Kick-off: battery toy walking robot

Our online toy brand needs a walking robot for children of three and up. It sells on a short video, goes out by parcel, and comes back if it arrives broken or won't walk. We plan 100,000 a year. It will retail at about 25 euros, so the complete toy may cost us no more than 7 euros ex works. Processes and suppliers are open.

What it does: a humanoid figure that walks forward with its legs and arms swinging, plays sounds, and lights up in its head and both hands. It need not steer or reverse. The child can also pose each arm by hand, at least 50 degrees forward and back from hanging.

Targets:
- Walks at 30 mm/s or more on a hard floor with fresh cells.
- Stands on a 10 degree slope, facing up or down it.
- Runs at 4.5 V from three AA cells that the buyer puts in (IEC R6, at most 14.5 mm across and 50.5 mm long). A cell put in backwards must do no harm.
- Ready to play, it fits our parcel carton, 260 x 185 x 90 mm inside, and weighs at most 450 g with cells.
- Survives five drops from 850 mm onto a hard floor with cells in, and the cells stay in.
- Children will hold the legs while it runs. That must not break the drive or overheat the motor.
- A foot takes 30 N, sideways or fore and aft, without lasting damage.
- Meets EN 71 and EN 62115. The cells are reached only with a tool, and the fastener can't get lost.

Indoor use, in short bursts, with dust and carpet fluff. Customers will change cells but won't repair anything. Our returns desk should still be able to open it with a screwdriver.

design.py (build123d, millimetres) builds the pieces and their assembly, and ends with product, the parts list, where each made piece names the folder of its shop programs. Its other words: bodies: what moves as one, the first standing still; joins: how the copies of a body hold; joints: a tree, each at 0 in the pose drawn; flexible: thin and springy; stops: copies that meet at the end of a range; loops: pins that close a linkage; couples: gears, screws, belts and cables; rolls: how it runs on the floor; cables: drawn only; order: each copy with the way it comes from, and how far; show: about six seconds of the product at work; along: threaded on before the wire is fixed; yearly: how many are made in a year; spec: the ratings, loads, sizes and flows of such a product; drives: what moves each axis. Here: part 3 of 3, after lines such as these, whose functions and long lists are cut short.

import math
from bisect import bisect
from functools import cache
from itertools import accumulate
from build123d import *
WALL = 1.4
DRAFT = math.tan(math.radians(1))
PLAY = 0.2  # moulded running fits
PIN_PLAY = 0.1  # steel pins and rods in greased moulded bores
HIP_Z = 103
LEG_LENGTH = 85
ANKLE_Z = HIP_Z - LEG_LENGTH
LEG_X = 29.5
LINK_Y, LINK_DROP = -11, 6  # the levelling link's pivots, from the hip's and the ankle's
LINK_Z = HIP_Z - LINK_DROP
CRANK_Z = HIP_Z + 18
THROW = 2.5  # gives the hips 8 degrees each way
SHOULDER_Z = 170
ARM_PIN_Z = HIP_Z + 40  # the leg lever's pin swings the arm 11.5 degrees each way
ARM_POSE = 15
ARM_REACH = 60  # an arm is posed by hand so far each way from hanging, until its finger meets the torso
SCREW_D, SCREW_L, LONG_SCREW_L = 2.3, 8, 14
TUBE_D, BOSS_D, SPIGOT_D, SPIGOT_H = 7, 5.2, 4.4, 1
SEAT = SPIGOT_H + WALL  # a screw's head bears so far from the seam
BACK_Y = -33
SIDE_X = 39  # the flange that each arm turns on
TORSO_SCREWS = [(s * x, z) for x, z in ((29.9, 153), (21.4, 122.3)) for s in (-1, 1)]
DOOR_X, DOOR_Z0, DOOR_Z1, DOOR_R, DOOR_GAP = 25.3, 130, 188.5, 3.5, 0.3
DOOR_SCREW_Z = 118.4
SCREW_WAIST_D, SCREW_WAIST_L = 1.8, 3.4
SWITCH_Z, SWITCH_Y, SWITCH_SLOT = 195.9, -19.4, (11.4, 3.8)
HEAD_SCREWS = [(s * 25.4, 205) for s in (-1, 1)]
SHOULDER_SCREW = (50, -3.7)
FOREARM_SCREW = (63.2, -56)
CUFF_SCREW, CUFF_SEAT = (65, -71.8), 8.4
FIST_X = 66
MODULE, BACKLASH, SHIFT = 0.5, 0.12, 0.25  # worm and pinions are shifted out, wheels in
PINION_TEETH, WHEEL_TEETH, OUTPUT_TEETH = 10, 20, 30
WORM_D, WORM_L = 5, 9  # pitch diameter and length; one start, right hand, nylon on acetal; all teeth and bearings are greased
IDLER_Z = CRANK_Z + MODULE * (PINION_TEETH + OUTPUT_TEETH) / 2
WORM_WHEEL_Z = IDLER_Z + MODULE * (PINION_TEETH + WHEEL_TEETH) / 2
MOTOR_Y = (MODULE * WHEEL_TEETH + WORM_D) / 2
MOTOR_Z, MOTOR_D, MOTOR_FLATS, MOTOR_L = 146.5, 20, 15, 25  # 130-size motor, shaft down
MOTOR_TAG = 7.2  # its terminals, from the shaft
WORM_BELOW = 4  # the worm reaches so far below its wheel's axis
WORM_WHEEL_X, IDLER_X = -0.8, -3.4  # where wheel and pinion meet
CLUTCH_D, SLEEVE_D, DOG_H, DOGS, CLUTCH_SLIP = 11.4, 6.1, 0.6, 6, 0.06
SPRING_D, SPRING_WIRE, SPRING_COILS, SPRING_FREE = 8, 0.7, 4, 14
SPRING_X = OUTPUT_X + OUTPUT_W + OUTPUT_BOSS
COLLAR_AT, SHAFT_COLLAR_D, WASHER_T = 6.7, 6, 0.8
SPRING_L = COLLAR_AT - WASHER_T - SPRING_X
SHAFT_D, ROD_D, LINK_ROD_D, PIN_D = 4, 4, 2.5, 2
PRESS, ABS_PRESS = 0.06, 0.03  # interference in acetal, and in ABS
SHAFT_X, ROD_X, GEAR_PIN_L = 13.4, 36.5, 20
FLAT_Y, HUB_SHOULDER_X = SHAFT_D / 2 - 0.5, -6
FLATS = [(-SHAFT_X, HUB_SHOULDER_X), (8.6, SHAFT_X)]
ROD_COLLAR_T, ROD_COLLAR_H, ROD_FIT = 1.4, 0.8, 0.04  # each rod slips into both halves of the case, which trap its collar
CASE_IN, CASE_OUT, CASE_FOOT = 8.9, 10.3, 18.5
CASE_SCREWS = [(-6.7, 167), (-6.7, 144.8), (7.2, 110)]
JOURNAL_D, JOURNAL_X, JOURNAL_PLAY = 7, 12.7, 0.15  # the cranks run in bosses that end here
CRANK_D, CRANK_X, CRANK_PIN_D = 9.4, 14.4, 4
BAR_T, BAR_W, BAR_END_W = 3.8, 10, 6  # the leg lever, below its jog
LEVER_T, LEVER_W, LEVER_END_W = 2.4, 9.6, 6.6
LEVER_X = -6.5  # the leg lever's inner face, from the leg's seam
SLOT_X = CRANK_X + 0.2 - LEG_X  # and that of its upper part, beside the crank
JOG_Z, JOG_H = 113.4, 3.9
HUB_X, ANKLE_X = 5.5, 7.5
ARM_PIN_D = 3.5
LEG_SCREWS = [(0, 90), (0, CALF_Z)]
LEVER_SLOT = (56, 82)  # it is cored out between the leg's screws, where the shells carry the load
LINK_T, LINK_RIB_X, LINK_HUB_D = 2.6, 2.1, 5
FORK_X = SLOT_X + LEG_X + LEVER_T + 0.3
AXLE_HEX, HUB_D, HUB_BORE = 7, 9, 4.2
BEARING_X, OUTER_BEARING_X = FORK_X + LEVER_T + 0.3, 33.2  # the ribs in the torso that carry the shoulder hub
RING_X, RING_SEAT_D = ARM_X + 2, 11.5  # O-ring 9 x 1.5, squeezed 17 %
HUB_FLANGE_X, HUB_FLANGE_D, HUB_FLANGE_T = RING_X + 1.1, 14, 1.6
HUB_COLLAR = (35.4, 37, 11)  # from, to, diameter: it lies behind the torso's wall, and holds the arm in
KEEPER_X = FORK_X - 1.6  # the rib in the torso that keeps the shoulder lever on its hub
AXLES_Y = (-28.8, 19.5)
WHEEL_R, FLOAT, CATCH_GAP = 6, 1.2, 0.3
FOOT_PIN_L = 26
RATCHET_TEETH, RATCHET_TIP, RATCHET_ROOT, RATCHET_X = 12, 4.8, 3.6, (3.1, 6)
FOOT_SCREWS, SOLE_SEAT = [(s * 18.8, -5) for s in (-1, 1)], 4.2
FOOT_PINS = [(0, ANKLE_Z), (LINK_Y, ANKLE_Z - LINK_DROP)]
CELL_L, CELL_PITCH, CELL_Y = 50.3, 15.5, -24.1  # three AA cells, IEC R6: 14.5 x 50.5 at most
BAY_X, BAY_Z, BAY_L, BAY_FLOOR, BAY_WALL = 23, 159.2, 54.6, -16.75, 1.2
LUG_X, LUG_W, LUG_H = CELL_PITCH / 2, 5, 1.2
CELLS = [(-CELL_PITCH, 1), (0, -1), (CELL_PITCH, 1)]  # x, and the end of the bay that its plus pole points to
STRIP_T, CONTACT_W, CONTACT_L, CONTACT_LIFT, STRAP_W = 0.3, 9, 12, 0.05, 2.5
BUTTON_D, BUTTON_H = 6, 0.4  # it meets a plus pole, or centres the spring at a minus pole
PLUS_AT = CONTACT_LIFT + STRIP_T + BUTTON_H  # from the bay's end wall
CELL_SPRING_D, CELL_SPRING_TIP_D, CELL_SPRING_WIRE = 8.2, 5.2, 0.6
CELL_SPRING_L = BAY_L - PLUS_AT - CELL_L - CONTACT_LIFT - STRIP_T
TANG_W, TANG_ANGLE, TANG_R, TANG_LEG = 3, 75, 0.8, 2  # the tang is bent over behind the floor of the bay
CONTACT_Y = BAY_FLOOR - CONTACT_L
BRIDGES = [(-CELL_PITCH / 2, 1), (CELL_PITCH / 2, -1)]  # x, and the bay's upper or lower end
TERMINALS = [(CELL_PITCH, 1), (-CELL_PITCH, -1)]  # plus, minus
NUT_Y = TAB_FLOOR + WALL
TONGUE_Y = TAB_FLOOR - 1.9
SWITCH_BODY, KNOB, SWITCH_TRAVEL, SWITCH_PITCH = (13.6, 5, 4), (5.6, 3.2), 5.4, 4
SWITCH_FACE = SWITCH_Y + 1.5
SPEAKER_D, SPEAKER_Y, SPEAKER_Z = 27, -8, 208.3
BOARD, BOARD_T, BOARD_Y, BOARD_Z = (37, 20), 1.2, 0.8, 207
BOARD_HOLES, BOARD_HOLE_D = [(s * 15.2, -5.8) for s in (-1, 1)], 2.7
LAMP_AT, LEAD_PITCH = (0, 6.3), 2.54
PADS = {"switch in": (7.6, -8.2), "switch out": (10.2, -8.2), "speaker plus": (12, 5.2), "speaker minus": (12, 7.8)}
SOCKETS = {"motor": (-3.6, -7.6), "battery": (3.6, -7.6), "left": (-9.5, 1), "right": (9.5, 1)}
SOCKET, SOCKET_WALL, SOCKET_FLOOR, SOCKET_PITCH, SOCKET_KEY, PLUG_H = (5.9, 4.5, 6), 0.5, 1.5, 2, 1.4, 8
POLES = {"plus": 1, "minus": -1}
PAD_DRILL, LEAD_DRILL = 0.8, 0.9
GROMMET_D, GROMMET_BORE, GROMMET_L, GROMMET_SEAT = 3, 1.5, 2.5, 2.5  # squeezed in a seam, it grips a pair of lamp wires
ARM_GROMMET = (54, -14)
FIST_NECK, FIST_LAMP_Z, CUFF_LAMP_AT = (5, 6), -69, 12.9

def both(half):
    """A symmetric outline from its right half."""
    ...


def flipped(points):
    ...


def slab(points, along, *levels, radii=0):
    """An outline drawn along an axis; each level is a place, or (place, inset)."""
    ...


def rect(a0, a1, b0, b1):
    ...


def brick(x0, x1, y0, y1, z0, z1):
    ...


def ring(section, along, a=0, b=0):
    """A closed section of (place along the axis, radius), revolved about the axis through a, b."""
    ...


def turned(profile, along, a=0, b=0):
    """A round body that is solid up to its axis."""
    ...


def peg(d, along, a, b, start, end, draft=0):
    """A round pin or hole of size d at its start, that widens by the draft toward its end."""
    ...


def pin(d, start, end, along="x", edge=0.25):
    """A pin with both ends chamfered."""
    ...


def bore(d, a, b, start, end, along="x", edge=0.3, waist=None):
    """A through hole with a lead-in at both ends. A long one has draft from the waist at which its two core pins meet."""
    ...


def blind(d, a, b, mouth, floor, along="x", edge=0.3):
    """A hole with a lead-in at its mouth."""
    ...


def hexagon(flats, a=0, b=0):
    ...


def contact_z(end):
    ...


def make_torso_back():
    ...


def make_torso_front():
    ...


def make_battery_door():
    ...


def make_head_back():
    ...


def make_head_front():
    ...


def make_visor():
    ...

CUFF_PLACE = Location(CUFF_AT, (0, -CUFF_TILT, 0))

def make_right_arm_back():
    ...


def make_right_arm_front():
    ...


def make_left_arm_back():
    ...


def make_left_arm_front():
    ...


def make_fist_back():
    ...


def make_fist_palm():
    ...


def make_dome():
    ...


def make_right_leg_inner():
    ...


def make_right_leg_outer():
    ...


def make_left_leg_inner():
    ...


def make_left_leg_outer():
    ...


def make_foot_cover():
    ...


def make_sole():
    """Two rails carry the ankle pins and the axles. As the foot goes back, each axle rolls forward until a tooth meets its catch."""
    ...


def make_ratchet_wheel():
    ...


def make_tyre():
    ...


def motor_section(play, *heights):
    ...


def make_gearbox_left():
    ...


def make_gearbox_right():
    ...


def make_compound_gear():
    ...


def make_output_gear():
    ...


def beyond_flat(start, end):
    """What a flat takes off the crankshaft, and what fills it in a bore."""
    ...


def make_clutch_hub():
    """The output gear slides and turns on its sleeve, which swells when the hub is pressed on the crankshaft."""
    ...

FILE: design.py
def make_worm():
    """Its origin is level with the wheel's axis, where a thread stands toward -y."""
    lead, slope = math.pi * MODULE, math.tan(math.radians(20))
    datum = WORM_D / 2 + MODULE * SHIFT
    tip, root = datum + MODULE * 0.9, datum - MODULE * 1.25
    half = lambda r: lead / 4 + BACKLASH / 4 + (r - datum) * slope
    with BuildPart() as turn:
        with BuildLine() as path:
            Helix(lead, lead, WORM_D / 2)
        with BuildSketch(Plane.XZ):
            Polygon((root, -half(root)), (tip + 0.1, -half(tip + 0.1)), (tip + 0.1, half(tip + 0.1)), (root, half(root)), align=None)
        sweep(path=path.line, is_frenet=True)
    with BuildPart() as worm:
        add(peg(2 * tip, "z", 0, 0, -WORM_BELOW, WORM_L - WORM_BELOW))
        for k in range(-3, 4):
            add(turn.part.moved(Location((0, 0, (k - 0.25) * lead))), mode=Mode.SUBTRACT)
        add(blind(PIN_D - PRESS, 0, 0, WORM_L - WORM_BELOW, -WORM_BELOW - 1, "z"), mode=Mode.SUBTRACT)
    return worm.part


def collared(d, half, start, end, collar_d, edge=0.3):
    """The profile (place along x, radius) of a chamfered rod with a headed collar."""
    r = d / 2
    return [(-half, r - edge), (edge - half, r), (start, r), (start, collar_d / 2), (end, collar_d / 2), (end, r), (half - edge, r), (half, r - edge)]


CRANKSHAFT = collared(SHAFT_D, SHAFT_X, COLLAR_AT, COLLAR_AT + 1.4, SHAFT_COLLAR_D)
HIP_ROD, LINK_ROD = (collared(d, ROD_X, -ROD_COLLAR_T / 2, ROD_COLLAR_T / 2, d + 2 * ROD_COLLAR_H) for d in (ROD_D, LINK_ROD_D))


def make_crankshaft():
    with BuildPart() as shaft:
        add(turned(CRANKSHAFT, "x"))
        add([beyond_flat(*ends) for ends in FLATS], mode=Mode.SUBTRACT)
    return shaft.part


def make_crank():
    """The shaft's end stops on the floor of its D-shaped bore."""
    start, disc, tip = CASE_IN + 0.1, JOURNAL_X + 0.15, CRANK_X + 0.2 + LEVER_T
    with BuildPart() as crank:
        add(turned([(start, JOURNAL_D / 2 - 0.3), (start + 0.3, JOURNAL_D / 2), (disc, JOURNAL_D / 2), (disc, CRANK_D / 2), (CRANK_X, CRANK_D / 2)], "x"))
        add(turned([(CRANK_X - 0.5, CRANK_PIN_D / 2), (tip - 0.3, CRANK_PIN_D / 2), (tip, CRANK_PIN_D / 2 - 0.3)], "x", 0, THROW))
        flat = FLAT_Y - PRESS / 2
        key = slab([(start - 1, flat + 1.4), (start + 0.4, flat), (CRANK_X, flat), (CRANK_X, SHAFT_D), (start - 1, SHAFT_D)], "z", -SHAFT_D, SHAFT_D)
        add(blind(SHAFT_D - PRESS, 0, 0, start, SHAFT_X, edge=0.4) - key, mode=Mode.SUBTRACT)
    return crank.part


def make_hip_rod():
    with BuildPart() as rod:
        add(turned(HIP_ROD, "x"))
    return rod.part


def make_link_rod():
    with BuildPart() as rod:
        add(turned(LINK_ROD, "x"))
    return rod.part


def make_foot_pin():
    with BuildPart() as piece:
        add(pin(PIN_D, -FOOT_PIN_L / 2, FOOT_PIN_L / 2, edge=0.2))
    return piece.part


# ================================================================ levers; each serves both sides, turned half round
def make_leg_lever():
    """From the ankle over the hip to the crank's slot and the pin that swings the arm."""
    with BuildPart() as lever:
        with BuildSketch(Plane.YZ.offset(LEVER_X)):
            Polygon(*both([(BAR_END_W / 2, ANKLE_Z), (BAR_W / 2, LEG_SCREWS[0][1]), (BAR_W / 2, JOG_Z + 1)]), align=None)
            with Locations((0, ANKLE_Z)):
                Circle(BAR_END_W / 2)
            with Locations(*LEG_SCREWS):
                Circle(TUBE_D / 2 + 2.4)
                Circle(TUBE_D / 2 + 0.15, mode=Mode.SUBTRACT)
            with Locations((0, sum(LEVER_SLOT) / 2)):
                SlotOverall(LEVER_SLOT[1] - LEVER_SLOT[0], BAR_W - 6.4, rotation=90, mode=Mode.SUBTRACT)
        extrude(amount=BAR_T)
        face, top = LEVER_X + BAR_T, JOG_Z + JOG_H
        jog = [(face, JOG_Z), (face, top - 1.1), (face - 0.8, top - 0.4), (SLOT_X + 1, top), (SLOT_X, top), (SLOT_X, JOG_Z + 0.3), (LEVER_X, JOG_Z)]
        add(slab(jog, "y", -BAR_W, BAR_W) & slab(rect(-BAR_W / 2, BAR_W / 2, HIP_Z, CRANK_Z), "x", face, (SLOT_X, (BAR_W - LEVER_W) / 2)))
        with BuildSketch(Plane.YZ.offset(SLOT_X)):
            Polygon(*both([(LEVER_W / 2, JOG_Z + 1.5), (LEVER_W / 2, CRANK_Z + 6), (LEVER_END_W / 2, ARM_PIN_Z)]), align=None)
            with Locations((0, ARM_PIN_Z)):
                Circle(LEVER_END_W / 2)
        extrude(amount=LEVER_T)
        with BuildSketch(Plane.YZ.offset(SLOT_X)):
            with Locations((0, CRANK_Z)):
                SlotCenterToCenter(2 * THROW + 0.2, CRANK_PIN_D + PLAY, rotation=90)
        extrude(amount=LEVER_T + 0.4, mode=Mode.SUBTRACT)
        tip = SLOT_X + 2 * LEVER_T + 0.6
        add(turned([(SLOT_X + 1, ARM_PIN_D / 2), (tip - 0.4, ARM_PIN_D / 2), (tip, ARM_PIN_D / 2 - 0.4)], "x", 0, ARM_PIN_Z))
        for z, d, start, end in ((HIP_Z, ROD_D, LEVER_X, HUB_X), (ANKLE_Z, PIN_D, -ANKLE_X, ANKLE_X)):
            add(peg(d + 2.8, "x", 0, z, end, start, DRAFT))
            add(bore(d + PIN_PLAY, 0, z, start, end, waist=0), mode=Mode.SUBTRACT)
    return lever.part


def make_levelling_link():
    """Its origin is its lower pivot. The broad end with its two ribs shows in the ankle gap."""
    with BuildPart() as link:
        with BuildSketch(Plane.XZ):
            Polygon(*both([(ANKLE_X - 0.1, 0), (ANKLE_X - 0.1, 22), (3.2, 34), (3.2, LEG_LENGTH)]), align=None)
        extrude(amount=LINK_T / 2, both=True)
        with BuildSketch(Plane.XZ):
            with Locations(*[(s * LINK_RIB_X, 7.5) for s in (-1, 1)]):
                Rectangle(1.1, 13)
        extrude(amount=LINK_T / 2 + 1.2)
        for z, d, half in ((LEG_LENGTH, LINK_ROD_D, HUB_X), (0, PIN_D, ANKLE_X)):
            add(peg(LINK_HUB_D, "x", 0, z, -half, half))
            add(bore(d + PIN_PLAY, 0, z, -half, half, waist=0), mode=Mode.SUBTRACT)
    return link.part


def make_shoulder_lever():
    """Its origin lies on the shoulder axis. The leg lever's pin runs in its slot."""
    reach = SHOULDER_Z - ARM_PIN_Z
    with BuildPart() as lever:
        with BuildSketch(Plane.YZ.offset(FORK_X)):
            Polygon(*both([(5, 0), (4, -reach - 0.7)]), align=None)
            with Locations((0, -reach - 0.7)):
                Circle(4)
            with Locations((0, -reach - 0.4)):
                SlotCenterToCenter(1.6, ARM_PIN_D + PLAY, rotation=90, mode=Mode.SUBTRACT)
        extrude(amount=LEVER_T)
        add(peg(12.4, "x", 0, 0, FORK_X - 1.4, FORK_X + LEVER_T + 0.1))
        add(slab(hexagon(AXLE_HEX - PRESS), "x", FORK_X - 2, FORK_X + LEVER_T - 0.3, (FORK_X + LEVER_T + 0.2, -0.4)), mode=Mode.SUBTRACT)
    return lever.part


def make_shoulder_hub():
    """A hollow journal for the lamp's wires. Its flange keeps the arm on, and its collar keeps it in the torso."""
    start, seat, end, r = FORK_X - 1.4, FORK_X + LEVER_T + 0.1, HUB_FLANGE_X + HUB_FLANGE_T, HUB_D / 2
    collar_from, collar_to, collar_d = HUB_COLLAR
    with BuildPart() as hub:
        add(turned([(seat, r), (collar_from - 0.6, r), (collar_from + 0.4, collar_d / 2), (collar_to - 0.05, collar_d / 2), (collar_to, r),
                    (HUB_FLANGE_X, r), (HUB_FLANGE_X + 0.1, HUB_FLANGE_D / 2), (end - 0.3, HUB_FLANGE_D / 2), (end, HUB_BORE / 2)], "x"))
        add(slab(hexagon(AXLE_HEX), "x", (start, 0.3), start + 0.4, seat + 0.5))
        add(bore(HUB_BORE, 0, 0, start, end, waist=(start + end) / 2), mode=Mode.SUBTRACT)
    return hub.part


# ================================================================ contacts and board
TANG_BEND = math.radians(TANG_ANGLE)
TANG_ROOT = CONTACT_L + BAY_WALL
TANG_END = TANG_ROOT + TANG_BEND * (TANG_R + STRIP_T / 2) + TANG_LEG  # as stamped
BUTTON_Y = CELL_Y - CONTACT_Y
BRIDGE_POLES, TERMINAL_POLES = (-CELL_PITCH / 2, CELL_PITCH / 2), (0,)


def contact_outline(poles, end):
    """A plate with a tang for each pole; a strap joins two, and passes the guard between them."""
    x = max(poles)
    outside = [(x + CONTACT_W / 2, 0), (x + CONTACT_W / 2, CONTACT_L), (x + TANG_W / 2, CONTACT_L), (x + TANG_W / 2, end)]
    inside = [(x - TANG_W / 2, end), (x - TANG_W / 2, CONTACT_L), (x - CONTACT_W / 2, CONTACT_L), (x - CONTACT_W / 2, STRAP_W)]
    return both(outside + inside * (x > 0))


def on_bend(root, radius, depth, angle, run=0):
    """A point (y, z) of a strip that bends up at its root, so deep under its inner face."""
    r = radius + depth
    return root + r * math.sin(angle) + run * math.cos(angle), radius + STRIP_T - r * math.cos(angle) + run * math.sin(angle)


def bent_leg(x, width, root, radius, angle, length):
    with BuildPart() as leg:
        with BuildSketch(Plane.YZ.offset(x)):
            with BuildLine():
                for depth in (0, STRIP_T):
                    ThreePointArc(*(on_bend(root, radius, depth, angle * k) for k in (0, 0.5, 1)))
                    Line(on_bend(root, radius, depth, angle), on_bend(root, radius, depth, angle, length))
                for a, run in ((0, 0), (angle, length)):
                    Line(on_bend(root, radius, 0, a, run), on_bend(root, radius, STRIP_T, a, run))
            make_face()
        extrude(amount=width / 2, both=True)
    return leg.part


def contact(poles, fitted=True):
    """A plate against the bay's end wall, with an embossed button and a tang through the floor for each cell."""
    with BuildPart() as piece:
        with BuildSketch():
            Polygon(*contact_outline(poles, TANG_ROOT if fitted else TANG_END), align=None)
        extrude(amount=STRIP_T)
        for z, mode in ((STRIP_T, Mode.ADD), (0, Mode.SUBTRACT)):
            add([turned([(z, BUTTON_D / 2 + BUTTON_H), (z + BUTTON_H, BUTTON_D / 2)], "z", x, BUTTON_Y) for x in poles], mode=mode)
        if fitted:
            add([bent_leg(x, TANG_W, TANG_ROOT, TANG_R, TANG_BEND, TANG_LEG) for x in poles])
    return piece.part


def make_bridge_contact():
    return contact(BRIDGE_POLES)


def make_terminal_contact():
    return contact(TERMINAL_POLES)


SOCKET_HOLES = {f"{lead} {pole}": (x + k * SOCKET_PITCH / 2, y) for lead, (x, y) in SOCKETS.items() for pole, k in POLES.items()}
LAMP_HOLES = [(LAMP_AT[0] + s * LEAD_PITCH / 2, LAMP_AT[1]) for s in (1, -1)]  # cathode, anode


def make_board():
    with BuildPart() as board:
        with BuildSketch():
            Rectangle(*BOARD)
            for places, d in ((BOARD_HOLES, BOARD_HOLE_D), ((PADS | SOCKET_HOLES).values(), PAD_DRILL), (LAMP_HOLES, LEAD_DRILL)):
                with Locations(*places):
                    Circle(d / 2, mode=Mode.SUBTRACT)
        extrude(amount=BOARD_T)
    return board.part


# ================================================================ bought parts
def pan_screw(d, length, head_d, head_h, point):
    r = head_d / 2
    with BuildPart() as screw:
        with BuildSketch(Plane.XZ):
            with BuildLine():
                Polyline((r * 0.62, head_h), (0, head_h), (0, -length), (d / 2 - point[0], -length), (d / 2, point[1] - length), (d / 2, 0), (r, 0),
                         (r, head_h * 0.5))
                TangentArc((r, head_h * 0.5), (r * 0.62, head_h), tangent=(0, 1))
            make_face()
        revolve(axis=Axis.Z)
        cross = slab(both([(r * 0.58, head_h + 0.1), (0.4, head_h * 0.3)]), "y", -0.28, 0.28)
        add([cross, cross.rotate(Axis.Z, 90)], mode=Mode.SUBTRACT)
    return screw.part


def make_screw():
    return pan_screw(SCREW_D, SCREW_L, 4.4, 1.9, (0.9, 1.8))


def make_cuff_screw():
    return pan_screw(SCREW_D, LONG_SCREW_L, 4.4, 1.9, (0.9, 1.8))


def make_door_screw():
    """A captive screw: its shank is waisted below the thread's root."""
    with BuildPart() as screw:
        add(pan_screw(2.5, 6, 5, 2.1, (0.3, 0.3)))
        add(ring([(0, SCREW_WAIST_D / 2), (0, 2), (-SCREW_WAIST_L, 2), (-SCREW_WAIST_L, SCREW_WAIST_D / 2)], "z"), mode=Mode.SUBTRACT)
    return screw.part


def make_door_nut():
    with BuildPart() as nut:
        with BuildSketch():
            RegularPolygon(2.5, 6, major_radius=False)
            Circle(1.25, mode=Mode.SUBTRACT)
        extrude(amount=2)
    return nut.part


def tube(outside, inside, length):
    with BuildPart() as piece:
        with BuildSketch():
            Circle(outside / 2)
            Circle(inside / 2, mode=Mode.SUBTRACT)
        extrude(amount=length)
    return piece.part


def make_spring_washer():
    return tube(9, 4.3, WASHER_T)


def make_clutch_spring():
    return tube(SPRING_D, SPRING_D - 2 * SPRING_WIRE, SPRING_L)


def make_cell_spring():
    base, tip, wire, top = CELL_SPRING_D / 2, CELL_SPRING_TIP_D / 2, CELL_SPRING_WIRE, CELL_SPRING_L + 0.2
    with BuildPart() as spring:
        add(ring([(0, base - wire), (0, base), (wire, base), (top, tip), (top, tip - wire), (wire, base - wire)], "z"))
    return spring.part


def plug_section():
    """JST PH, two ways: the plug's body, with the rib that keys it."""
    length, width, _ = SOCKET
    with BuildSketch() as section:
        Rectangle(length - 2 * SOCKET_WALL, width - 2 * SOCKET_WALL)
        Rectangle(SOCKET_KEY, width / 2, align=(Align.CENTER, Align.MIN))
    return section.sketch


def socket_pins(start):
    return [peg(0.5, "z", k * SOCKET_PITCH / 2, 0, start, SOCKET[2] - 0.7) for k in POLES.values()]


def make_socket():
    """It stands on z = 0, and its pins go through the board."""
    with BuildPart() as socket:
        Box(*SOCKET, align=(Align.CENTER, Align.CENTER, Align.MIN))
        with BuildSketch(Plane.XY.offset(SOCKET_FLOOR)):
            add(plug_section())
        extrude(amount=SOCKET[2], mode=Mode.SUBTRACT)
        add(socket_pins(-3.4))
    return socket.part


def make_plug():
    """Its origin is its socket's."""
    with BuildPart() as plug:
        with BuildSketch(Plane.XY.offset(SOCKET_FLOOR)):
            add(plug_section())
        extrude(amount=PLUG_H - SOCKET_FLOOR)
        with Locations((0, 0, PLUG_H)):
            Box(*SOCKET[:2], 1, align=(Align.CENTER, Align.CENTER, Align.MAX))
        add(socket_pins(0), mode=Mode.SUBTRACT)
    return plug.part


def make_grommet():
    return tube(GROMMET_D, GROMMET_BORE, GROMMET_L)


def make_gear_pin():
    with BuildPart() as piece:
        add(pin(PIN_D, 0, GEAR_PIN_L, "z", 0.2))
    return piece.part


def make_friction_ring():
    with BuildPart() as piece:
        Torus(HUB_D / 2 + 0.75, 0.75)
    return piece.part


def make_cell():
    with BuildPart() as cell:
        add(turned([(0, 6.75), (0.5, 7.15), (48.6, 7.15), (49.1, 6.75), (49.1, 2.55), (CELL_L, 2.55)], "z"))
    return cell.part


def make_motor_can():
    """Its front face is at z = 0, and the shaft points down."""
    with BuildPart() as can:
        add(motor_section(0, 0, MOTOR_L))
        add([peg(6, "z", 0, 0, -1.6, 1), peg(10, "z", 0, 0, MOTOR_L - 1, MOTOR_L + 2)])
        with Locations(*[(0, s * MOTOR_TAG, MOTOR_L + 2) for s in (-1, 1)]):
            Box(2, 0.4, 5)
        add(peg(PIN_D + 0.06, "z", 0, 0, -2, MOTOR_L + 1), mode=Mode.SUBTRACT)
    return can.part


def make_motor_shaft():
    with BuildPart() as shaft:
        add(pin(PIN_D, -9.5, MOTOR_L + 0.8, "z", 0.2))
    return shaft.part


def make_motor_capacitor():
    with BuildPart() as capacitor:
        with Locations((0, 0, 0.6)):
            Cylinder(2.3, 1.8)
        add(peg(0.5, "y", 0, 0, -MOTOR_TAG + 0.2, MOTOR_TAG - 0.2))
    return capacitor.part


def make_lamp():
    """A 5 mm LED with cropped leads, its flange on z = 0."""
    with BuildPart() as lamp:
        with BuildSketch(Plane.XZ):
            with BuildLine():
                Polyline((0, 8.6), (0, 0), (2.9, 0), (2.9, 1), (2.5, 1), (2.5, 6.1))
                TangentArc((2.5, 6.1), (0, 8.6), tangent=(0, 1))
            make_face()
        revolve(axis=Axis.Z)
        add([peg(0.6, "z", s * LEAD_PITCH / 2, 0, -2.4, 0.5) for s in (-1, 1)])
    return lamp.part


def make_speaker():
    """Its mouth is at z = 0, and its magnet at +z."""
    r = SPEAKER_D / 2
    with BuildPart() as speaker:
        add(turned([(1, 0), (0.6, 3.5), (1.3, 5), (0.5, r - 2.4), (0, r - 2.2), (0, r), (2, r), (2.6, 7.5), (4.5, 7), (4.5, 0)], "z"))
        with Locations(*[(9.8, s * 2, 2.4) for s in (-1, 1)]):
            Box(2.4, 2, 1)
    return speaker.part

def make_switch_case():
    """Its face is at y = 0, and its three terminals at +y."""
    length, depth, height = SWITCH_BODY
    with BuildPart() as case:
        add(brick(-length / 2, length / 2, 0, depth, -height / 2, height / 2))
        run = (KNOB[0] + SWITCH_TRAVEL) / 2
        add([brick(-run, run, -1, 1, -1.1, 1.1), brick(-run, run, 0.5, 2.6, -1.65, 1.65)], mode=Mode.SUBTRACT)
        with Locations(*[(k * SWITCH_PITCH, depth + 1, 0) for k in (-1, 0, 1)]):
            Box(0.5, 3, 1.4)
    return case.part


def make_switch_knob():
    w, h = KNOB
    with BuildPart() as knob:
        add([brick(-w / 2, w / 2, -5, -0.15, -h / 2, h / 2), brick(-w / 2, w / 2, -0.5, 1, -1.05, 1.05), brick(-w / 2, w / 2, 0.55, 2.55, -1.6, 1.6)])
        add([slab([(x - 0.45, -5.1), (x + 0.45, -5.1), (x, -4.6)], "z", -h, h) for x in (-1.8, -0.6, 0.6, 1.8)], mode=Mode.SUBTRACT)
    return knob.part


# ================================================================ places
SIDES = {"left": -1, "right": 1}
ARM = Location((0, 0, SHOULDER_Z), (ARM_POSE, 0, 0))
ALONG_X, ALONG_Y, BACKWARD, UPSIDE_DOWN = Rot(0, 90, 0), Rot(-90, 0, 0), Rot(90, 0, 0), Rot(0, 180, 0)  # each turns a part's +z that way
ON_BOARD = Pos(0, BOARD_Y, BOARD_Z) * BACKWARD
CUFF_LAMP = ARM * CUFF_PLACE * Pos(0, 0, -CUFF_LAMP_AT) * UPSIDE_DOWN
FIST_LAMP = ARM * Pos(-FIST_X, 0, FIST_LAMP_Z) * UPSIDE_DOWN
WHEELS = [(s * LEG_X, y, WHEEL_R) for s in SIDES.values() for y in AXLES_Y]
CAPACITOR_Z = MOTOR_Z + MOTOR_L + 2.6


def facing(side):
    """What is drawn for the right side serves the left one turned half round."""
    return Rot(0, 0, 180 * (side < 0))


def in_bay(x, end):
    return Pos(x, CONTACT_Y, contact_z(end)) * Rot(0, 180 * (end > 0), 0)


if __name__ == "__main__":
    screw, crank, leg_lever, link, foot_cover, sole = make_screw(), make_crank(), make_leg_lever(), make_levelling_link(), make_foot_cover(), make_sole()
    wheel, tyre, foot_pin, compound, gear_pin = make_ratchet_wheel(), make_tyre(), make_foot_pin(), make_compound_gear(), make_gear_pin()
    shoulder_lever, hub, friction_ring, lamp, cell = make_shoulder_lever(), make_shoulder_hub(), make_friction_ring(), make_lamp(), make_cell()
    bridge, terminal, grommet = make_bridge_contact(), make_terminal_contact(), make_grommet()
    cell_spring, socket, plug = make_cell_spring(), make_socket(), make_plug()
    assembly = Compound(children=[
        Location() * make_torso_back(),  # Torso back-1
        Location() * make_torso_front(),  # Torso front-1
        *[Pos(x, -SEAT, z) * BACKWARD * screw for x, z in TORSO_SCREWS],  # Screw
        Location() * make_battery_door(),  # Battery door-1
        Pos(0, TONGUE_Y, DOOR_SCREW_Z) * BACKWARD * make_door_screw(),  # Door screw-1
        Pos(0, NUT_Y, DOOR_SCREW_Z) * ALONG_Y * Rot(0, 0, 30) * make_door_nut(),  # Door nut-1
        *[Pos(x, CELL_Y, BAY_Z) * Rot(0, 180 * (end < 0), 0) * Pos(0, 0, BAY_L / 2 - PLUS_AT - CELL_L) * cell for x, end in CELLS],  # Cell
        *[in_bay(x, -end) * Pos(0, BUTTON_Y, STRIP_T) * cell_spring for x, end in CELLS],  # Cell spring
        *[in_bay(*place) * bridge for place in BRIDGES],  # Bridge contact
        *[in_bay(*place) * terminal for place in TERMINALS],  # Terminal contact
        Location() * make_head_back(),  # Head back-1
        Location() * make_head_front(),  # Head front-1
        *[Pos(x, -SEAT, z) * BACKWARD * screw for x, z in HEAD_SCREWS],  # Screw
        Location() * make_visor(),  # Visor-1
        ON_BOARD * make_board(),  # Board-1
        *[ON_BOARD * Pos(x, y) * UPSIDE_DOWN * screw for x, y in BOARD_HOLES],  # Screw
        *[ON_BOARD * Pos(x, y) * UPSIDE_DOWN * socket for x, y in SOCKETS.values()],  # Socket
        *[ON_BOARD * Pos(x, y) * UPSIDE_DOWN * plug for x, y in SOCKETS.values()],  # Plug
        ON_BOARD * Pos(*LAMP_AT) * UPSIDE_DOWN * lamp,  # Lamp-1
        Pos(0, SPEAKER_Y, SPEAKER_Z) * ALONG_Y * make_speaker(),  # Speaker-1
        Pos(0, SWITCH_FACE, SWITCH_Z) * make_switch_case(),  # Switch case-1
        Pos(SWITCH_TRAVEL / 2, SWITCH_FACE, SWITCH_Z) * make_switch_knob(),  # Switch knob-1
        Location() * make_gearbox_left(),  # Gearbox left-1
        Location() * make_gearbox_right(),  # Gearbox right-1
        *[Pos(SEAT, y, z) * ALONG_X * screw for y, z in CASE_SCREWS],  # Screw
        Pos(0, MOTOR_Y, MOTOR_Z) * make_motor_can(),  # Motor can-1
        Pos(0, MOTOR_Y, MOTOR_Z) * make_motor_shaft(),  # Motor shaft-1
        Pos(0, MOTOR_Y, CAPACITOR_Z) * make_motor_capacitor(),  # Motor capacitor-1
        Pos(0, MOTOR_Y, WORM_WHEEL_Z) * make_worm(),  # Worm-1
        *[Pos(x, 0, z) * compound for x, z in ((WORM_WHEEL_X, WORM_WHEEL_Z), (IDLER_X, IDLER_Z))],  # Compound gear
        *[Pos(-GEAR_PIN_L / 2, 0, z) * ALONG_X * gear_pin for z in (WORM_WHEEL_Z, IDLER_Z)],  # Gear pin
        Pos(0, 0, CRANK_Z) * make_crankshaft(),  # Crankshaft-1
        Pos(0, 0, CRANK_Z) * make_output_gear(),  # Output gear-1
        Pos(0, 0, CRANK_Z) * make_clutch_hub(),  # Clutch hub-1
        Pos(SPRING_X, 0, CRANK_Z) * ALONG_X * make_clutch_spring(),  # Clutch spring-1
        Pos(COLLAR_AT - WASHER_T, 0, CRANK_Z) * ALONG_X * make_spring_washer(),  # Spring washer-1
        *[Pos(0, 0, CRANK_Z) * Rot(0, 180 * (s < 0), 0) * crank for s in SIDES.values()],  # Crank
        Pos(0, 0, HIP_Z) * make_hip_rod(),  # Hip rod-1
        Pos(0, LINK_Y, LINK_Z) * make_link_rod(),  # Link rod-1
        *[Pos(s * LEG_X, 0, 0) * facing(s) * leg_lever for s in SIDES.values()],  # Leg lever
        *[Pos(s * LEG_X, *FOOT_PINS[1]) * link for s in SIDES.values()],  # Levelling link
        Pos(-LEG_X, 0, 0) * make_left_leg_inner(),  # Left leg inner-1
        Pos(-LEG_X, 0, 0) * make_left_leg_outer(),  # Left leg outer-1
        Pos(LEG_X, 0, 0) * make_right_leg_inner(),  # Right leg inner-1
        Pos(LEG_X, 0, 0) * make_right_leg_outer(),  # Right leg outer-1
        *[Pos(s * (LEG_X - SEAT), y, z) * Rot(0, -90 * s, 0) * screw for s in SIDES.values() for y, z in LEG_SCREWS],  # Screw
        *[Pos(s * LEG_X, 0, 0) * foot_cover for s in SIDES.values()],  # Foot cover
        *[Pos(s * LEG_X, 0, 0) * sole for s in SIDES.values()],  # Sole
        *[Pos(s * LEG_X + x, y, SOLE_SEAT) * UPSIDE_DOWN * screw for s in SIDES.values() for x, y in FOOT_SCREWS],  # Screw
        *[Pos(*place) * foot_pin for place in WHEELS],  # Foot pin
        *[Pos(s * LEG_X, y, z) * foot_pin for s in SIDES.values() for y, z in FOOT_PINS],  # Foot pin
        *[Pos(*place) * wheel for place in WHEELS],  # Ratchet wheel
        *[Pos(*place) * tyre for place in WHEELS],  # Tyre
        *[Pos(0, 0, SHOULDER_Z) * facing(s) * shoulder_lever for s in SIDES.values()],  # Shoulder lever
        *[Pos(0, 0, SHOULDER_Z) * facing(s) * hub for s in SIDES.values()],  # Shoulder hub
        *[Pos(s * RING_X, 0, SHOULDER_Z) * ALONG_X * friction_ring for s in SIDES.values()],  # Friction ring
        ARM * make_left_arm_back(),  # Left arm back-1
        ARM * make_left_arm_front(),  # Left arm front-1
        ARM * make_right_arm_back(),  # Right arm back-1
        ARM * make_right_arm_front(),  # Right arm front-1
        *[ARM * Pos(x, -SEAT, z) * BACKWARD * screw for x, z in (*flipped([FOREARM_SCREW, SHOULDER_SCREW]), SHOULDER_SCREW)],  # Screw
        ARM * Pos(CUFF_SCREW[0], -CUFF_SEAT, CUFF_SCREW[1]) * BACKWARD * make_cuff_screw(),  # Cuff screw-1
        ARM * Pos(-FIST_X, 0, 0) * make_fist_back(),  # Fist back-1
        ARM * Pos(-FIST_X, 0, 0) * make_fist_palm(),  # Fist palm-1
        ARM * CUFF_PLACE * make_dome(),  # Dome-1
        FIST_LAMP * lamp,  # Lamp-2
        CUFF_LAMP * lamp,  # Lamp-3
        *[ARM * Pos(s * ARM_GROMMET[0], 0, ARM_GROMMET[1] - GROMMET_L / 2) * grommet for s in SIDES.values()],  # Grommet
        *[facing(s) * Pos(KEEPER_X - GROMMET_L, 0, SHOULDER_Z) * ALONG_X * grommet for s in SIDES.values()],  # Grommet
    ])


# ================================================================ the product
def copies(name, *numbers):
    return [f"{name}-{n}" for n in numbers]


def made(name, material, finish, **more):
    return name, {"folder": name.lower().replace(" ", "_"), "material": material, "finish": finish, **more}


def put(names, way=None, travel=None, **more):
    step = {"put": [names] if isinstance(names, str) else names, **more}
    return {**step, "from": list(way), "travel": travel} if way else step


def hinge(name, on, moves, at, axis=(1, 0, 0), **more):
    return {"name": name, "type": "hinge", "on": on, "moves": moves, "at": list(at), "axis": list(axis), **more}


def posed(*vector):
    """A direction that is drawn on the hanging arm, as the arm is posed."""
    return [round(v, 4) for v in Vector(vector).rotate(Axis.X, ARM_POSE)]


def placed(place, *point):
    return [round(v, 2) for v in (place * Pos(*point)).position]


PLUS_X, MINUS_X, FRONT, REAR, UP, DOWN = (1, 0, 0), (-1, 0, 0), (0, 1, 0), (0, -1, 0), (0, 0, 1), (0, 0, -1)
TORSO_SET, HEAD_SET, BOARD_SET, CASE_SET = copies("Screw", 1, 2, 3, 4), copies("Screw", 5, 6), copies("Screw", 7, 8), copies("Screw", 9, 10, 11)
LEG_SETS = {"left": copies("Screw", 12, 13), "right": copies("Screw", 14, 15)}
FOOT_SETS = {"left": copies("Screw", 16, 17), "right": copies("Screw", 18, 19)}
ARM_SETS = {"left": copies("Screw", 20, 21), "right": ["Screw-22", "Cuff screw-1"]}
HANDS = {"left": ["Fist back-1", "Fist palm-1", "Lamp-2"], "right": ["Dome-1", "Lamp-3"]}
CONTACTS = [*copies("Bridge contact", 1, 2), *copies("Terminal contact", 1, 2)]
SPRUNG = {"Cell spring-1": "Terminal contact-2", "Cell spring-2": "Bridge contact-1", "Cell spring-3": "Bridge contact-2"}
SOCKET_SET, PLUG_SET = copies("Socket", 1, 2, 3, 4), copies("Plug", 1, 2, 3, 4)
HIP_SWING = math.degrees(math.asin(THROW / (CRANK_Z - HIP_Z)))
HIP_RANGE, ARM_SWING = [-8, 8], 11.5
RATIO = WHEEL_TEETH * WHEEL_TEETH / PINION_TEETH * OUTPUT_TEETH / PINION_TEETH
STROKE = 2 * LEG_LENGTH * math.sin(math.radians(HIP_SWING))
LOST = (CATCH_GAP + 0.1) * (WHEEL_R / (PIN_D / 2) + 1) + math.pi * WHEEL_R / RATCHET_TEETH  # an axle rolls to its catch, a wheel turns half a tooth
STEP = 2 * (STROKE - LOST)  # 38 a turn of the crank

# The output gear is free on the hub, and turns with the crank until the clutch slips
bodies = {"frame": ["Torso back-1"], "switch": ["Switch knob-1"], "rotor": ["Motor shaft-1", "Worm-1"], "worm wheel": ["Compound gear-1"],
          "idler": ["Compound gear-2"],
          "crank": ["Crankshaft-1", "Output gear-1", "Clutch hub-1", "Clutch spring-1", "Spring washer-1", *copies("Crank", 1, 2)]}
joints = [hinge("crank", "frame", "crank", (0, 0, CRANK_Z)), hinge("idler", "frame", "idler", (IDLER_X, 0, IDLER_Z)),
          hinge("worm wheel", "frame", "worm wheel", (WORM_WHEEL_X, 0, WORM_WHEEL_Z)), hinge("motor", "frame", "rotor", (0, MOTOR_Y, MOTOR_Z), UP),
          {"name": "switch", "type": "slide", "on": "frame", "moves": "switch", "at": [0, SWITCH_FACE, SWITCH_Z], "axis": list(MINUS_X),
           "range": [0, SWITCH_TRAVEL]}]
stops = [{"joint": "switch", "at": end, "between": ["Switch knob-1", "Switch case-1"]} for end in (0, SWITCH_TRAVEL)]
joins = [["Worm-1", "Motor shaft-1", "press"], ["Motor capacitor-1", "Motor can-1", "solder"], ["Clutch hub-1", "Crankshaft-1", "press"],
         *([name, "Crankshaft-1", "press"] for name in copies("Crank", 1, 2)),
         ["Door nut-1", "Torso back-1", "press"],
         *([name, "Torso back-1", "stake"] for name in CONTACTS),
         ["Visor-1", "Head front-1", "glue"], ["Speaker-1", "Head back-1", "glue"],
         *([spring, plate, "solder"] for spring, plate in SPRUNG.items()),
         *([name, "Board-1", "solder"] for name in SOCKET_SET), *([*names, "press"] for names in zip(PLUG_SET, SOCKET_SET)),
         ["Fist back-1", "Fist palm-1", "glue"],
         ["Lamp-1", "Board-1", "solder"], ["Lamp-2", "Fist back-1", "glue"], ["Lamp-3", "Right arm back-1", "glue"]]
loops, wheels, limbs = [], [], []

for n, (side, s) in enumerate(SIDES.items(), 1):
    Side, x, outward = side.title(), s * LEG_X, (s, 0, 0)
    leg, foot, level, shoulder, arm = (f"{side} {part}" for part in ("leg", "foot", "link", "shoulder", "arm"))
    ankle_pin, link_pin = copies("Foot pin", 3 + 2 * n, 4 + 2 * n)
    bodies |= {leg: [f"Leg lever-{n}", f"{Side} leg inner-1", f"{Side} leg outer-1", *LEG_SETS[side]], level: [f"Levelling link-{n}"],
               foot: [f"Sole-{n}", f"Foot cover-{n}", ankle_pin, link_pin, *FOOT_SETS[side]],
               shoulder: [f"Shoulder lever-{n}", f"Shoulder hub-{n}", f"Friction ring-{n}"],
               arm: [f"{Side} arm back-1", f"{Side} arm front-1", *ARM_SETS[side], *HANDS[side], f"Grommet-{n}"]}
    posing = [-ARM_REACH - ARM_POSE, ARM_REACH - ARM_POSE]
    joints += [hinge(f"{side} hip", "frame", leg, (x, 0, HIP_Z), range=HIP_RANGE), hinge(f"{side} ankle", leg, foot, (x, 0, ANKLE_Z), range=HIP_RANGE),
               hinge(level, "frame", level, (x, LINK_Y, LINK_Z), range=HIP_RANGE),
               hinge(shoulder, "frame", shoulder, (s * SIDE_X, 0, SHOULDER_Z), range=[-ARM_SWING, ARM_SWING]),
               hinge(f"{side} arm seat", shoulder, arm, (s * RING_X, 0, SHOULDER_Z), range=posing,
                     holds_by=[f"Friction ring-{n}", f"{Side} arm back-1"])]
    stops += [{"joint": f"{side} arm seat", "at": end, "between": [f"{Side} arm {half}-1", f"Torso {half}-1"]}
              for end, half in zip(posing, ("front", "back"))]
    loops += [{"between": [leg, "crank"], "type": "slot", "at": [s * (CRANK_X + 1.4), 0, CRANK_Z + s * THROW], "axis": list(PLUS_X),
               "along": list(UP)},
              {"between": [level, foot], "at": [x, *FOOT_PINS[1]], "axis": list(PLUS_X)},
              {"between": [shoulder, leg], "type": "slot", "at": [s * (FORK_X + 1.2), 0, ARM_PIN_Z], "axis": list(PLUS_X), "along": list(UP)}]
    joins += [[f"Shoulder lever-{n}", f"Shoulder hub-{n}", "press"], *([name, f"Sole-{n}", "press"] for name in (ankle_pin, link_pin)),
              [f"Friction ring-{n}", f"Shoulder hub-{n}", "press"],  # it is the arm that squeezes the ring onto the hub
              [f"Grommet-{n}", f"{Side} arm back-1", "clamp"], [f"Grommet-{n + 2}", "Torso back-1", "clamp"]]
    sole_steps = [put(f"Sole-{n}")]
    for k, (end, y) in enumerate(zip(("rear", "front"), AXLES_Y), 2 * n - 1):
        axle, roller = f"{side} {end} axle", f"{side} {end} wheel"
        bodies |= {axle: [f"Foot pin-{k}"], roller: [f"Ratchet wheel-{k}", f"Tyre-{k}"]}
        joints += [{"name": axle, "type": "slide", "on": foot, "moves": axle, "at": [x, y, WHEEL_R], "axis": list(FRONT), "range": [0, FLOAT],
                    "holds_by": "load"},
                   hinge(roller, axle, roller, (x, y, WHEEL_R))]
        stops += [{"joint": axle, "at": at, "between": [f"Foot pin-{k}", f"Sole-{n}"]} for at in (0, FLOAT)]
        joins.append([f"Tyre-{k}", f"Ratchet wheel-{k}", "press"])
        wheels.append([roller, f"Tyre-{k}"])
        limbs.append({"group": roller, "steps": [put(f"Ratchet wheel-{k}"), put(f"Tyre-{k}", MINUS_X, 15), put(f"Foot pin-{k}", PLUS_X, 25)]})
        sole_steps.append(put(f"@{roller}", UP, 25))
    limbs += [{"group": leg, "steps": [*sole_steps, put(f"Leg lever-{n}", UP, 25), put(ankle_pin, PLUS_X, 30),
                                       put(f"Levelling link-{n}", UP, 25), put(link_pin, PLUS_X, 30),
                                       put(f"Foot cover-{n}", path=[[0, 0, 55], [-4.4 * s, 0, 0], [0, 0, 100]]), put(FOOT_SETS[side], DOWN, 15),
                                       put(f"{Side} leg inner-1", (-s, 0, 0), 35), put(f"{Side} leg outer-1", outward, 35),
                                       put(LEG_SETS[side], (-s, 0, 0), 30)]},
              {"group": shoulder, "steps": [put(f"Shoulder hub-{n}"), put(f"Friction ring-{n}", (-s, 0, 0), 30),
                                            put(f"Shoulder lever-{n}", (-s, 0, 0), 10)]},
              {"group": arm, "steps": [put(f"{Side} arm back-1"), put(f"@{shoulder}", posed(*FRONT), 40),
                                       put("@fist" if s < 0 else HANDS[side], posed(*FRONT), 40), put(f"Grommet-{n}", posed(*FRONT), 25),
                                       put(f"{Side} arm front-1", posed(*FRONT), 30), put(ARM_SETS[side], posed(*REAR), 35)]}]


def hooked_on(side):
    """An arm's lever is hooked on the leg lever's pin, and its hub is then swung down into its bearings."""
    return put(f"@{side} arm", turn={"at": [0, 0, ARM_PIN_Z], "axis": list(MINUS_X), "angle": 20}, path=[[SIDES[side] * 4, 0, 0], [0, 60, 0]])


# All is laid into the two rear shells, and the leads are plugged in while these lie open; then the two front shells close them.
# A hand lamp's lead is threaded through its grommets and its hub before the lamp is soldered on.
order = [
    {"group": "motor", "steps": [put(["Motor can-1", "Motor shaft-1"]), put("Worm-1", DOWN, 12), put("Motor capacitor-1", UP, 10)]},
    {"group": "clutch", "steps": [put("Crankshaft-1"),
                                  *(put(name, MINUS_X, 30) for name in ("Spring washer-1", "Clutch spring-1", "Output gear-1", "Clutch hub-1"))]},
    {"group": "fist", "steps": [put("Fist back-1"), put("Lamp-2", PLUS_X, 15), put("Fist palm-1", PLUS_X, 15)]},
    *limbs,
    # The left crank centres the crankshaft before the gears go in. The drive is carried by its two legs, which press inward on the cranks.
    {"group": "drive", "steps": [put("Gearbox left-1"), put(copies("Gear pin", 1, 2), PLUS_X, 20), put(["Hip rod-1", "Link rod-1"], PLUS_X, 45),
                                 put("@clutch", PLUS_X, 30), put("Crank-1", MINUS_X, 15),
                                 *(put(name, PLUS_X, 45) for name in ("Compound gear-2", "Compound gear-1", "@motor", "Gearbox right-1", CASE_SET)),
                                 put("Crank-2", PLUS_X, 15), put("@left leg", MINUS_X, 30), put("@right leg", PLUS_X, 30)]},
    {"group": "board", "steps": [put("Board-1"), put(["Lamp-1", *SOCKET_SET], FRONT, 10)]},
    {"group": "nape", "steps": [put("Head back-1"), put(["Switch case-1", "Switch knob-1"], FRONT, 30), put("Speaker-1", FRONT, 15),
                                put("@board", FRONT, 15), put(BOARD_SET, FRONT, 20)]},
    {"group": "face", "steps": [put("Head front-1"), put("Visor-1", REAR, 30)]},
    *({"group": f"sprung {plate}", "steps": [put(plate), put(spring, (0, 0, end), 8)]} for (spring, plate), (_, end) in zip(SPRUNG.items(), CELLS)),
    put("Torso back-1"), put("Door nut-1", FRONT, 30),
    put("Terminal contact-1", REAR, 25), *(put(f"@sprung {plate}", REAR, 25) for plate in SPRUNG.values()),
    put("@drive", FRONT, 60), *map(hooked_on, SIDES), put(copies("Grommet", 3, 4), FRONT, 40),
    put("@nape", FRONT, 40), put(PLUG_SET, FRONT, 15),
    put("@face", FRONT, 40), put("Torso front-1", FRONT, 50), put(TORSO_SET, REAR, 45), put(HEAD_SET, REAR, 30),
    put(copies("Cell", 1, 2, 3), REAR, 25),
    put("Battery door-1", turn={"at": [0, BACK_Y + WALL / 2, DOOR_Z1], "axis": list(MINUS_X), "angle": 8},
        path=[[0, 0, -LUG_H - 0.15], [0, -15, 0]]),
    put("Door screw-1", REAR, 15),
]


def wire(d, colour, *points):
    """Each point: body, place, direction."""
    return {"d": d, "finish": f"{colour} plastic", "through": [[on, [round(v, 2) for v in at], list(way)] for on, at, way in points]}


def at_pad(name):
    return "frame", placed(ON_BOARD, *PADS[name], BOARD_T), REAR


def on_frame(*points):
    return [("frame", at, way) for at, way in points]


def at_terminal(x, end):
    return "frame", placed(in_bay(x, end), 0, *on_bend(TANG_ROOT, TANG_R, STRIP_T, TANG_BEND, TANG_LEG - 0.5)), FRONT


def backwards(points):
    return [(on, at, [-v for v in way]) for on, at, way in reversed(points)]


def from_plug(lead, pole, x):
    """A wire leaves its plug forward, makes a slack loop behind the face, and goes down the neck at x."""
    start = placed(ON_BOARD, *SOCKET_HOLES[f"{lead} {pole}"], -PLUG_H)
    across, y, z = start
    low = z < BOARD_Z - 5
    loop = [((across, y + 3.4, z + 1.1), FRONT), (((across + x) / 2, y + 6.2, 197.8), DOWN)] if low else [((across * 0.9, y + 3, z - 2.5), DOWN), ((x, y + 6, 198.2), DOWN)]
    return on_frame((start, FRONT), *loop, ((x, y + 3, 195), REAR), ((x, 6.4, 195), REAR), ((x, 3.4, 192), DOWN), ((x, 3.4, 187.5), DOWN))


def lamp_wire(side, pole):
    s, k = SIDES[side], POLES[pole]
    beside, (grip_x, grip_z) = 0.37 * k, ARM_GROMMET
    on_arm = lambda x, z, way, y=beside: (f"{side} arm", placed(ARM, s * x, y, z), posed(s * way[0], 0, way[1]))
    lead = k * LEAD_PITCH / 2
    if s < 0:
        hand = [on_arm(70, -55, (0, -1)), (f"{side} arm", placed(FIST_LAMP, lead, 0, -2.4), posed(*DOWN))]
    else:
        hand = [on_arm(CUFF_SCREW[0] + 5.4 * k, -62, (0, -1)), on_arm(CUFF_SCREW[0] + 5.2 * k, CUFF_SCREW[1], (0, -1), 0),
                (f"{side} arm", placed(CUFF_LAMP, -lead, 0, -2.2), posed(-k, 0, -0.6))]
    return wire(0.7, "blue" if k < 0 else "white", *from_plug(side, pole, s * 3.7 + 0.45 * k),
                *on_frame(((s * 7.4 + 0.45 * k, 1.6 + beside, 181), (s * 0.6, -0.3, -1)), ((s * 11, beside, 173.6), (s * 0.15, 0, -1)),
                          *(((s * x, beside, SHOULDER_Z), (s, 0, 0)) for x in (KEEPER_X - GROMMET_L + 0.2, BEARING_X))),
                on_arm(HUB_FLANGE_X, 0.3, (1, 0.1)), on_arm(51, 4, (1, 0.1)), on_arm(56.5, -2, (0, -1)),
                *(on_arm(grip_x, grip_z + by, (0, -1)) for by in (2, -2)), on_arm(58, -38, (0.3, -1)), *hand)


def switch_tag(x):
    return "frame", (x, SWITCH_FACE + SWITCH_BODY[1] + 1.8, SWITCH_Z), UP


def motor_wire(pole, colour):
    k = POLES[pole]
    return wire(0.9, colour, *from_plug("motor", pole, -1.5 + 0.6 * k), ("frame", (0, MOTOR_Y + k * MOTOR_TAG, MOTOR_Z + MOTOR_L + 4.5), DOWN))


def speaker_wire(pole):
    k = POLES[pole]
    return wire(0.7, "yellow", at_pad(f"speaker {pole}"),
                *on_frame(((15.5 - k, -3.4 + 0.5 * k, 213.2 - 1.3 * k), PLUS_X), ((18.6 - k, -4 + 0.8 * k, 210.4 - 1.3 * k), DOWN),
                          ((11, SPEAKER_Y + 3.2, SPEAKER_Z - 2 * k), MINUS_X)))


# One rail: 4.5 V from three AA cells, 0.35 A walking and 0.65 A at stall, by the red and black pair that plugs into J1 (JST PH, 2 A).
# The slide switch SW1 breaks its plus lead; there is no other stop. It is drawn off, with its knob on the idle tag.
# Resettable fuse F1 guards the cells, and diode D5 the rail; a cell that lies reversed stops on its guards, and makes no contact.
#   motor, 0.25 A: on the switched rail through F2, which holds 0.35 A; held legs slip the clutch; diode D1; plug J2
#   speaker, 0.15 A peak: transistor Q1, from the sound chip U1; the yellow pair in the head
#   hand lamps, 8 mA each: U1 through R1 and R2; a plug each, and a blue and white pair through the shoulder hub, gripped at both its ends
#   head lamp, 8 mA: U1 through R3; soldered in the board
cables = [
    wire(0.9, "red", *from_plug("battery", "plus", 2.1), *on_frame(((6, -3.5, 183), (0.7, -0.7, -0.1))), *backwards([at_terminal(*TERMINALS[0])])),
    wire(0.9, "black", *from_plug("battery", "minus", 0.9),
         *on_frame(((-1, -4, 183.5), (-0.5, -0.8, -0.2)), ((-12, -12.8, 174), DOWN), ((-12, -12.8, 138.5), DOWN)),
         at_terminal(*TERMINALS[1])[:2] + (MINUS_X,)),
    wire(0.9, "red", switch_tag(0), *on_frame(((3.5, -11.1, 199), PLUS_X), ((8, -10.2, 198.4), (1, 0.6, -0.2)), ((10, -6.6, 197.7), FRONT)),
         *backwards([at_pad("switch in")])),
    wire(0.9, "red", switch_tag(-SWITCH_PITCH), *on_frame(((0, -11.1, 200.6), PLUS_X), ((8.6, -10.8, 199.8), (1, 0.4, -0.2)), ((11.4, -7, 198.6), FRONT)),
         *backwards([at_pad("switch out")])),
    motor_wire("plus", "red"), motor_wire("minus", "black"), *map(speaker_wire, POLES),
    *(lamp_wire(side, pole) for side in SIDES for pole in POLES),
]

WHITE, NATURAL = "#f3f0f2 plastic", "#ece8dc plastic"
MOTOR = "130-size DC motor 4.5 V 8600 rpm, knurled shaft"
product = {
    "name": "Walking toy robot with light and sound",
    "yearly": 100000,
    "pieces": dict([
        *(made(name, "ABS", WHITE) for name in ("Torso back", "Torso front", "Head back", "Head front", "Left leg inner", "Left leg outer",
                                                "Right leg inner", "Right leg outer", "Foot cover", "Sole", "Levelling link")),
        *(made(name, "ABS", "#f3eeec plastic") for name in ("Battery door", "Left arm back", "Left arm front", "Right arm back", "Right arm front")),
        *(made(name, "PC", "translucent #0a4fd8 plastic") for name in ("Fist back", "Fist palm", "Visor")),
        made("Dome", "ABS", "chrome"),
        *(made(name, "ABS", "black plastic") for name in ("Gearbox left", "Gearbox right")),
        *(made(name, "acetal (POM)", NATURAL) for name in ("Compound gear", "Output gear", "Clutch hub", "Crank", "Leg lever",
                                                           "Shoulder lever", "Shoulder hub", "Ratchet wheel")),
        made("Worm", "PA6", NATURAL),
        made("Tyre", "TPE", "black rubber"),
        *(made(name, "cold-heading steel C10C", "nickel") for name in ("Crankshaft", "Link rod", "Foot pin")),
        made("Hip rod", "steel C45", "nickel"),
        *(made(name, "steel DC01", "nickel", set=True) for name in ("Bridge contact", "Terminal contact")),
        made("Clutch spring", "spring steel", "steel"),
        made("Board", "FR4", "green"),
    ]) | {
        "Screw": {"bought": "TAPPING 2.3x8"}, "Cuff screw": {"bought": "TAPPING 2.3x14"},
        "Door screw": {"bought": "captive pan head screw M2.5x6, waisted shank", "material": "steel", "finish": "zinc steel",
                       "threads": [{"male": True, "d": 2.5, "pitch": 0.45, "from": [0, 0, -SCREW_WAIST_L], "to": [0, 0, -6]}]},
        "Door nut": {"bought": "ISO4032 M2.5"},
        "Gear pin": {"bought": "ISO2338 2x20"}, "Spring washer": {"bought": "ISO7089 M4"}, "Friction ring": {"bought": "ORING 9x1.5"},
        "Cell": {"bought": "CELL AA", "grams": 23},
        "Cell spring": {"bought": "conical battery spring AA, nickel-plated wire 0.6, free length 7, 1.8 N/mm", "material": "spring steel",
                        "finish": "nickel", "grams": 0.2, "flexible": True},
        "Socket": {"bought": "JST PH socket B2B-PH-K, 2 ways, 2 A", "material": "PA6", "finish": NATURAL, "grams": 0.1},
        "Plug": {"bought": "JST PH plug PHR-2, 2 ways, 2 A", "material": "PA6", "finish": NATURAL, "grams": 0.1},
        "Grommet": {"bought": "silicone sleeve grommet 3 x 1.5 x 2.5", "material": "silicone", "finish": "black rubber"},
        "Motor can": {"bought": MOTOR, "material": "steel", "finish": "zinc steel", "grams": 17},
        "Motor shaft": {"bought": MOTOR, "material": "steel", "finish": "steel", "grams": 0.9},
        "Motor capacitor": {"bought": "ceramic disc capacitor 100 nF 50 V", "material": "ceramic", "finish": "#c8803c plastic", "grams": 0.1},
        "Lamp": {"bought": "LED 5 mm white 3 V 20 mA", "material": "epoxy", "finish": "clear", "grams": 0.3},
        "Speaker": {"bought": "speaker 27 mm 32 ohm 0.5 W", "material": "steel", "finish": "black plastic", "grams": 5},
        "Switch case": {"bought": "slide switch SPDT 6 V 1 A", "material": "steel", "finish": "#3a2420 plastic", "grams": 0.6},
        "Switch knob": {"bought": "slide switch SPDT 6 V 1 A", "material": "acetal (POM)", "finish": "black plastic", "grams": 0.2},
    },
    "bodies": bodies, "joins": joins, "joints": joints, "stops": stops, "loops": loops,
    "couples": [{"follows": "idler", "drive": "crank", "ratio": -OUTPUT_TEETH / PINION_TEETH, "between": ["Compound gear-2", "Output gear-1"]},
                {"follows": "worm wheel", "drive": "idler", "ratio": -WHEEL_TEETH / PINION_TEETH, "between": ["Compound gear-1", "Compound gear-2"]},
                {"follows": "motor", "drive": "worm wheel", "ratio": -WHEEL_TEETH, "between": ["Worm-1", "Compound gear-1"]}],
    # 1 mN m through 120 to 1 at 40 % (a greased worm of 5.4 degrees passes 47 %, each spur stage 93); 7200 rpm unloaded; the clutch limits the peak
    "drives": [{"joint": "crank", "by": ["Motor can-1", "Motor shaft-1"], "rated": round(0.001 * RATIO * 0.4, 3), "peak": CLUTCH_SLIP,
                "speed": 7200 * 6 / RATIO}],
    "rolls": {"along": list(FRONT), "wheels": wheels},
    "cables": cables, "order": order,
    "show": [{"move": {"switch": SWITCH_TRAVEL}, "seconds": 0.5}, {"light": True, "seconds": 0.5},
             {"move": {"crank": 4 * 360, "roll": round(4 * STEP)}, "seconds": 4, "steady": True},
             {"move": {"right arm seat": 40, "left arm seat": -35}, "seconds": 1}],
    "spec": {"size": [160, 75, 230], "grams": 320, "volts": 4.5},
}
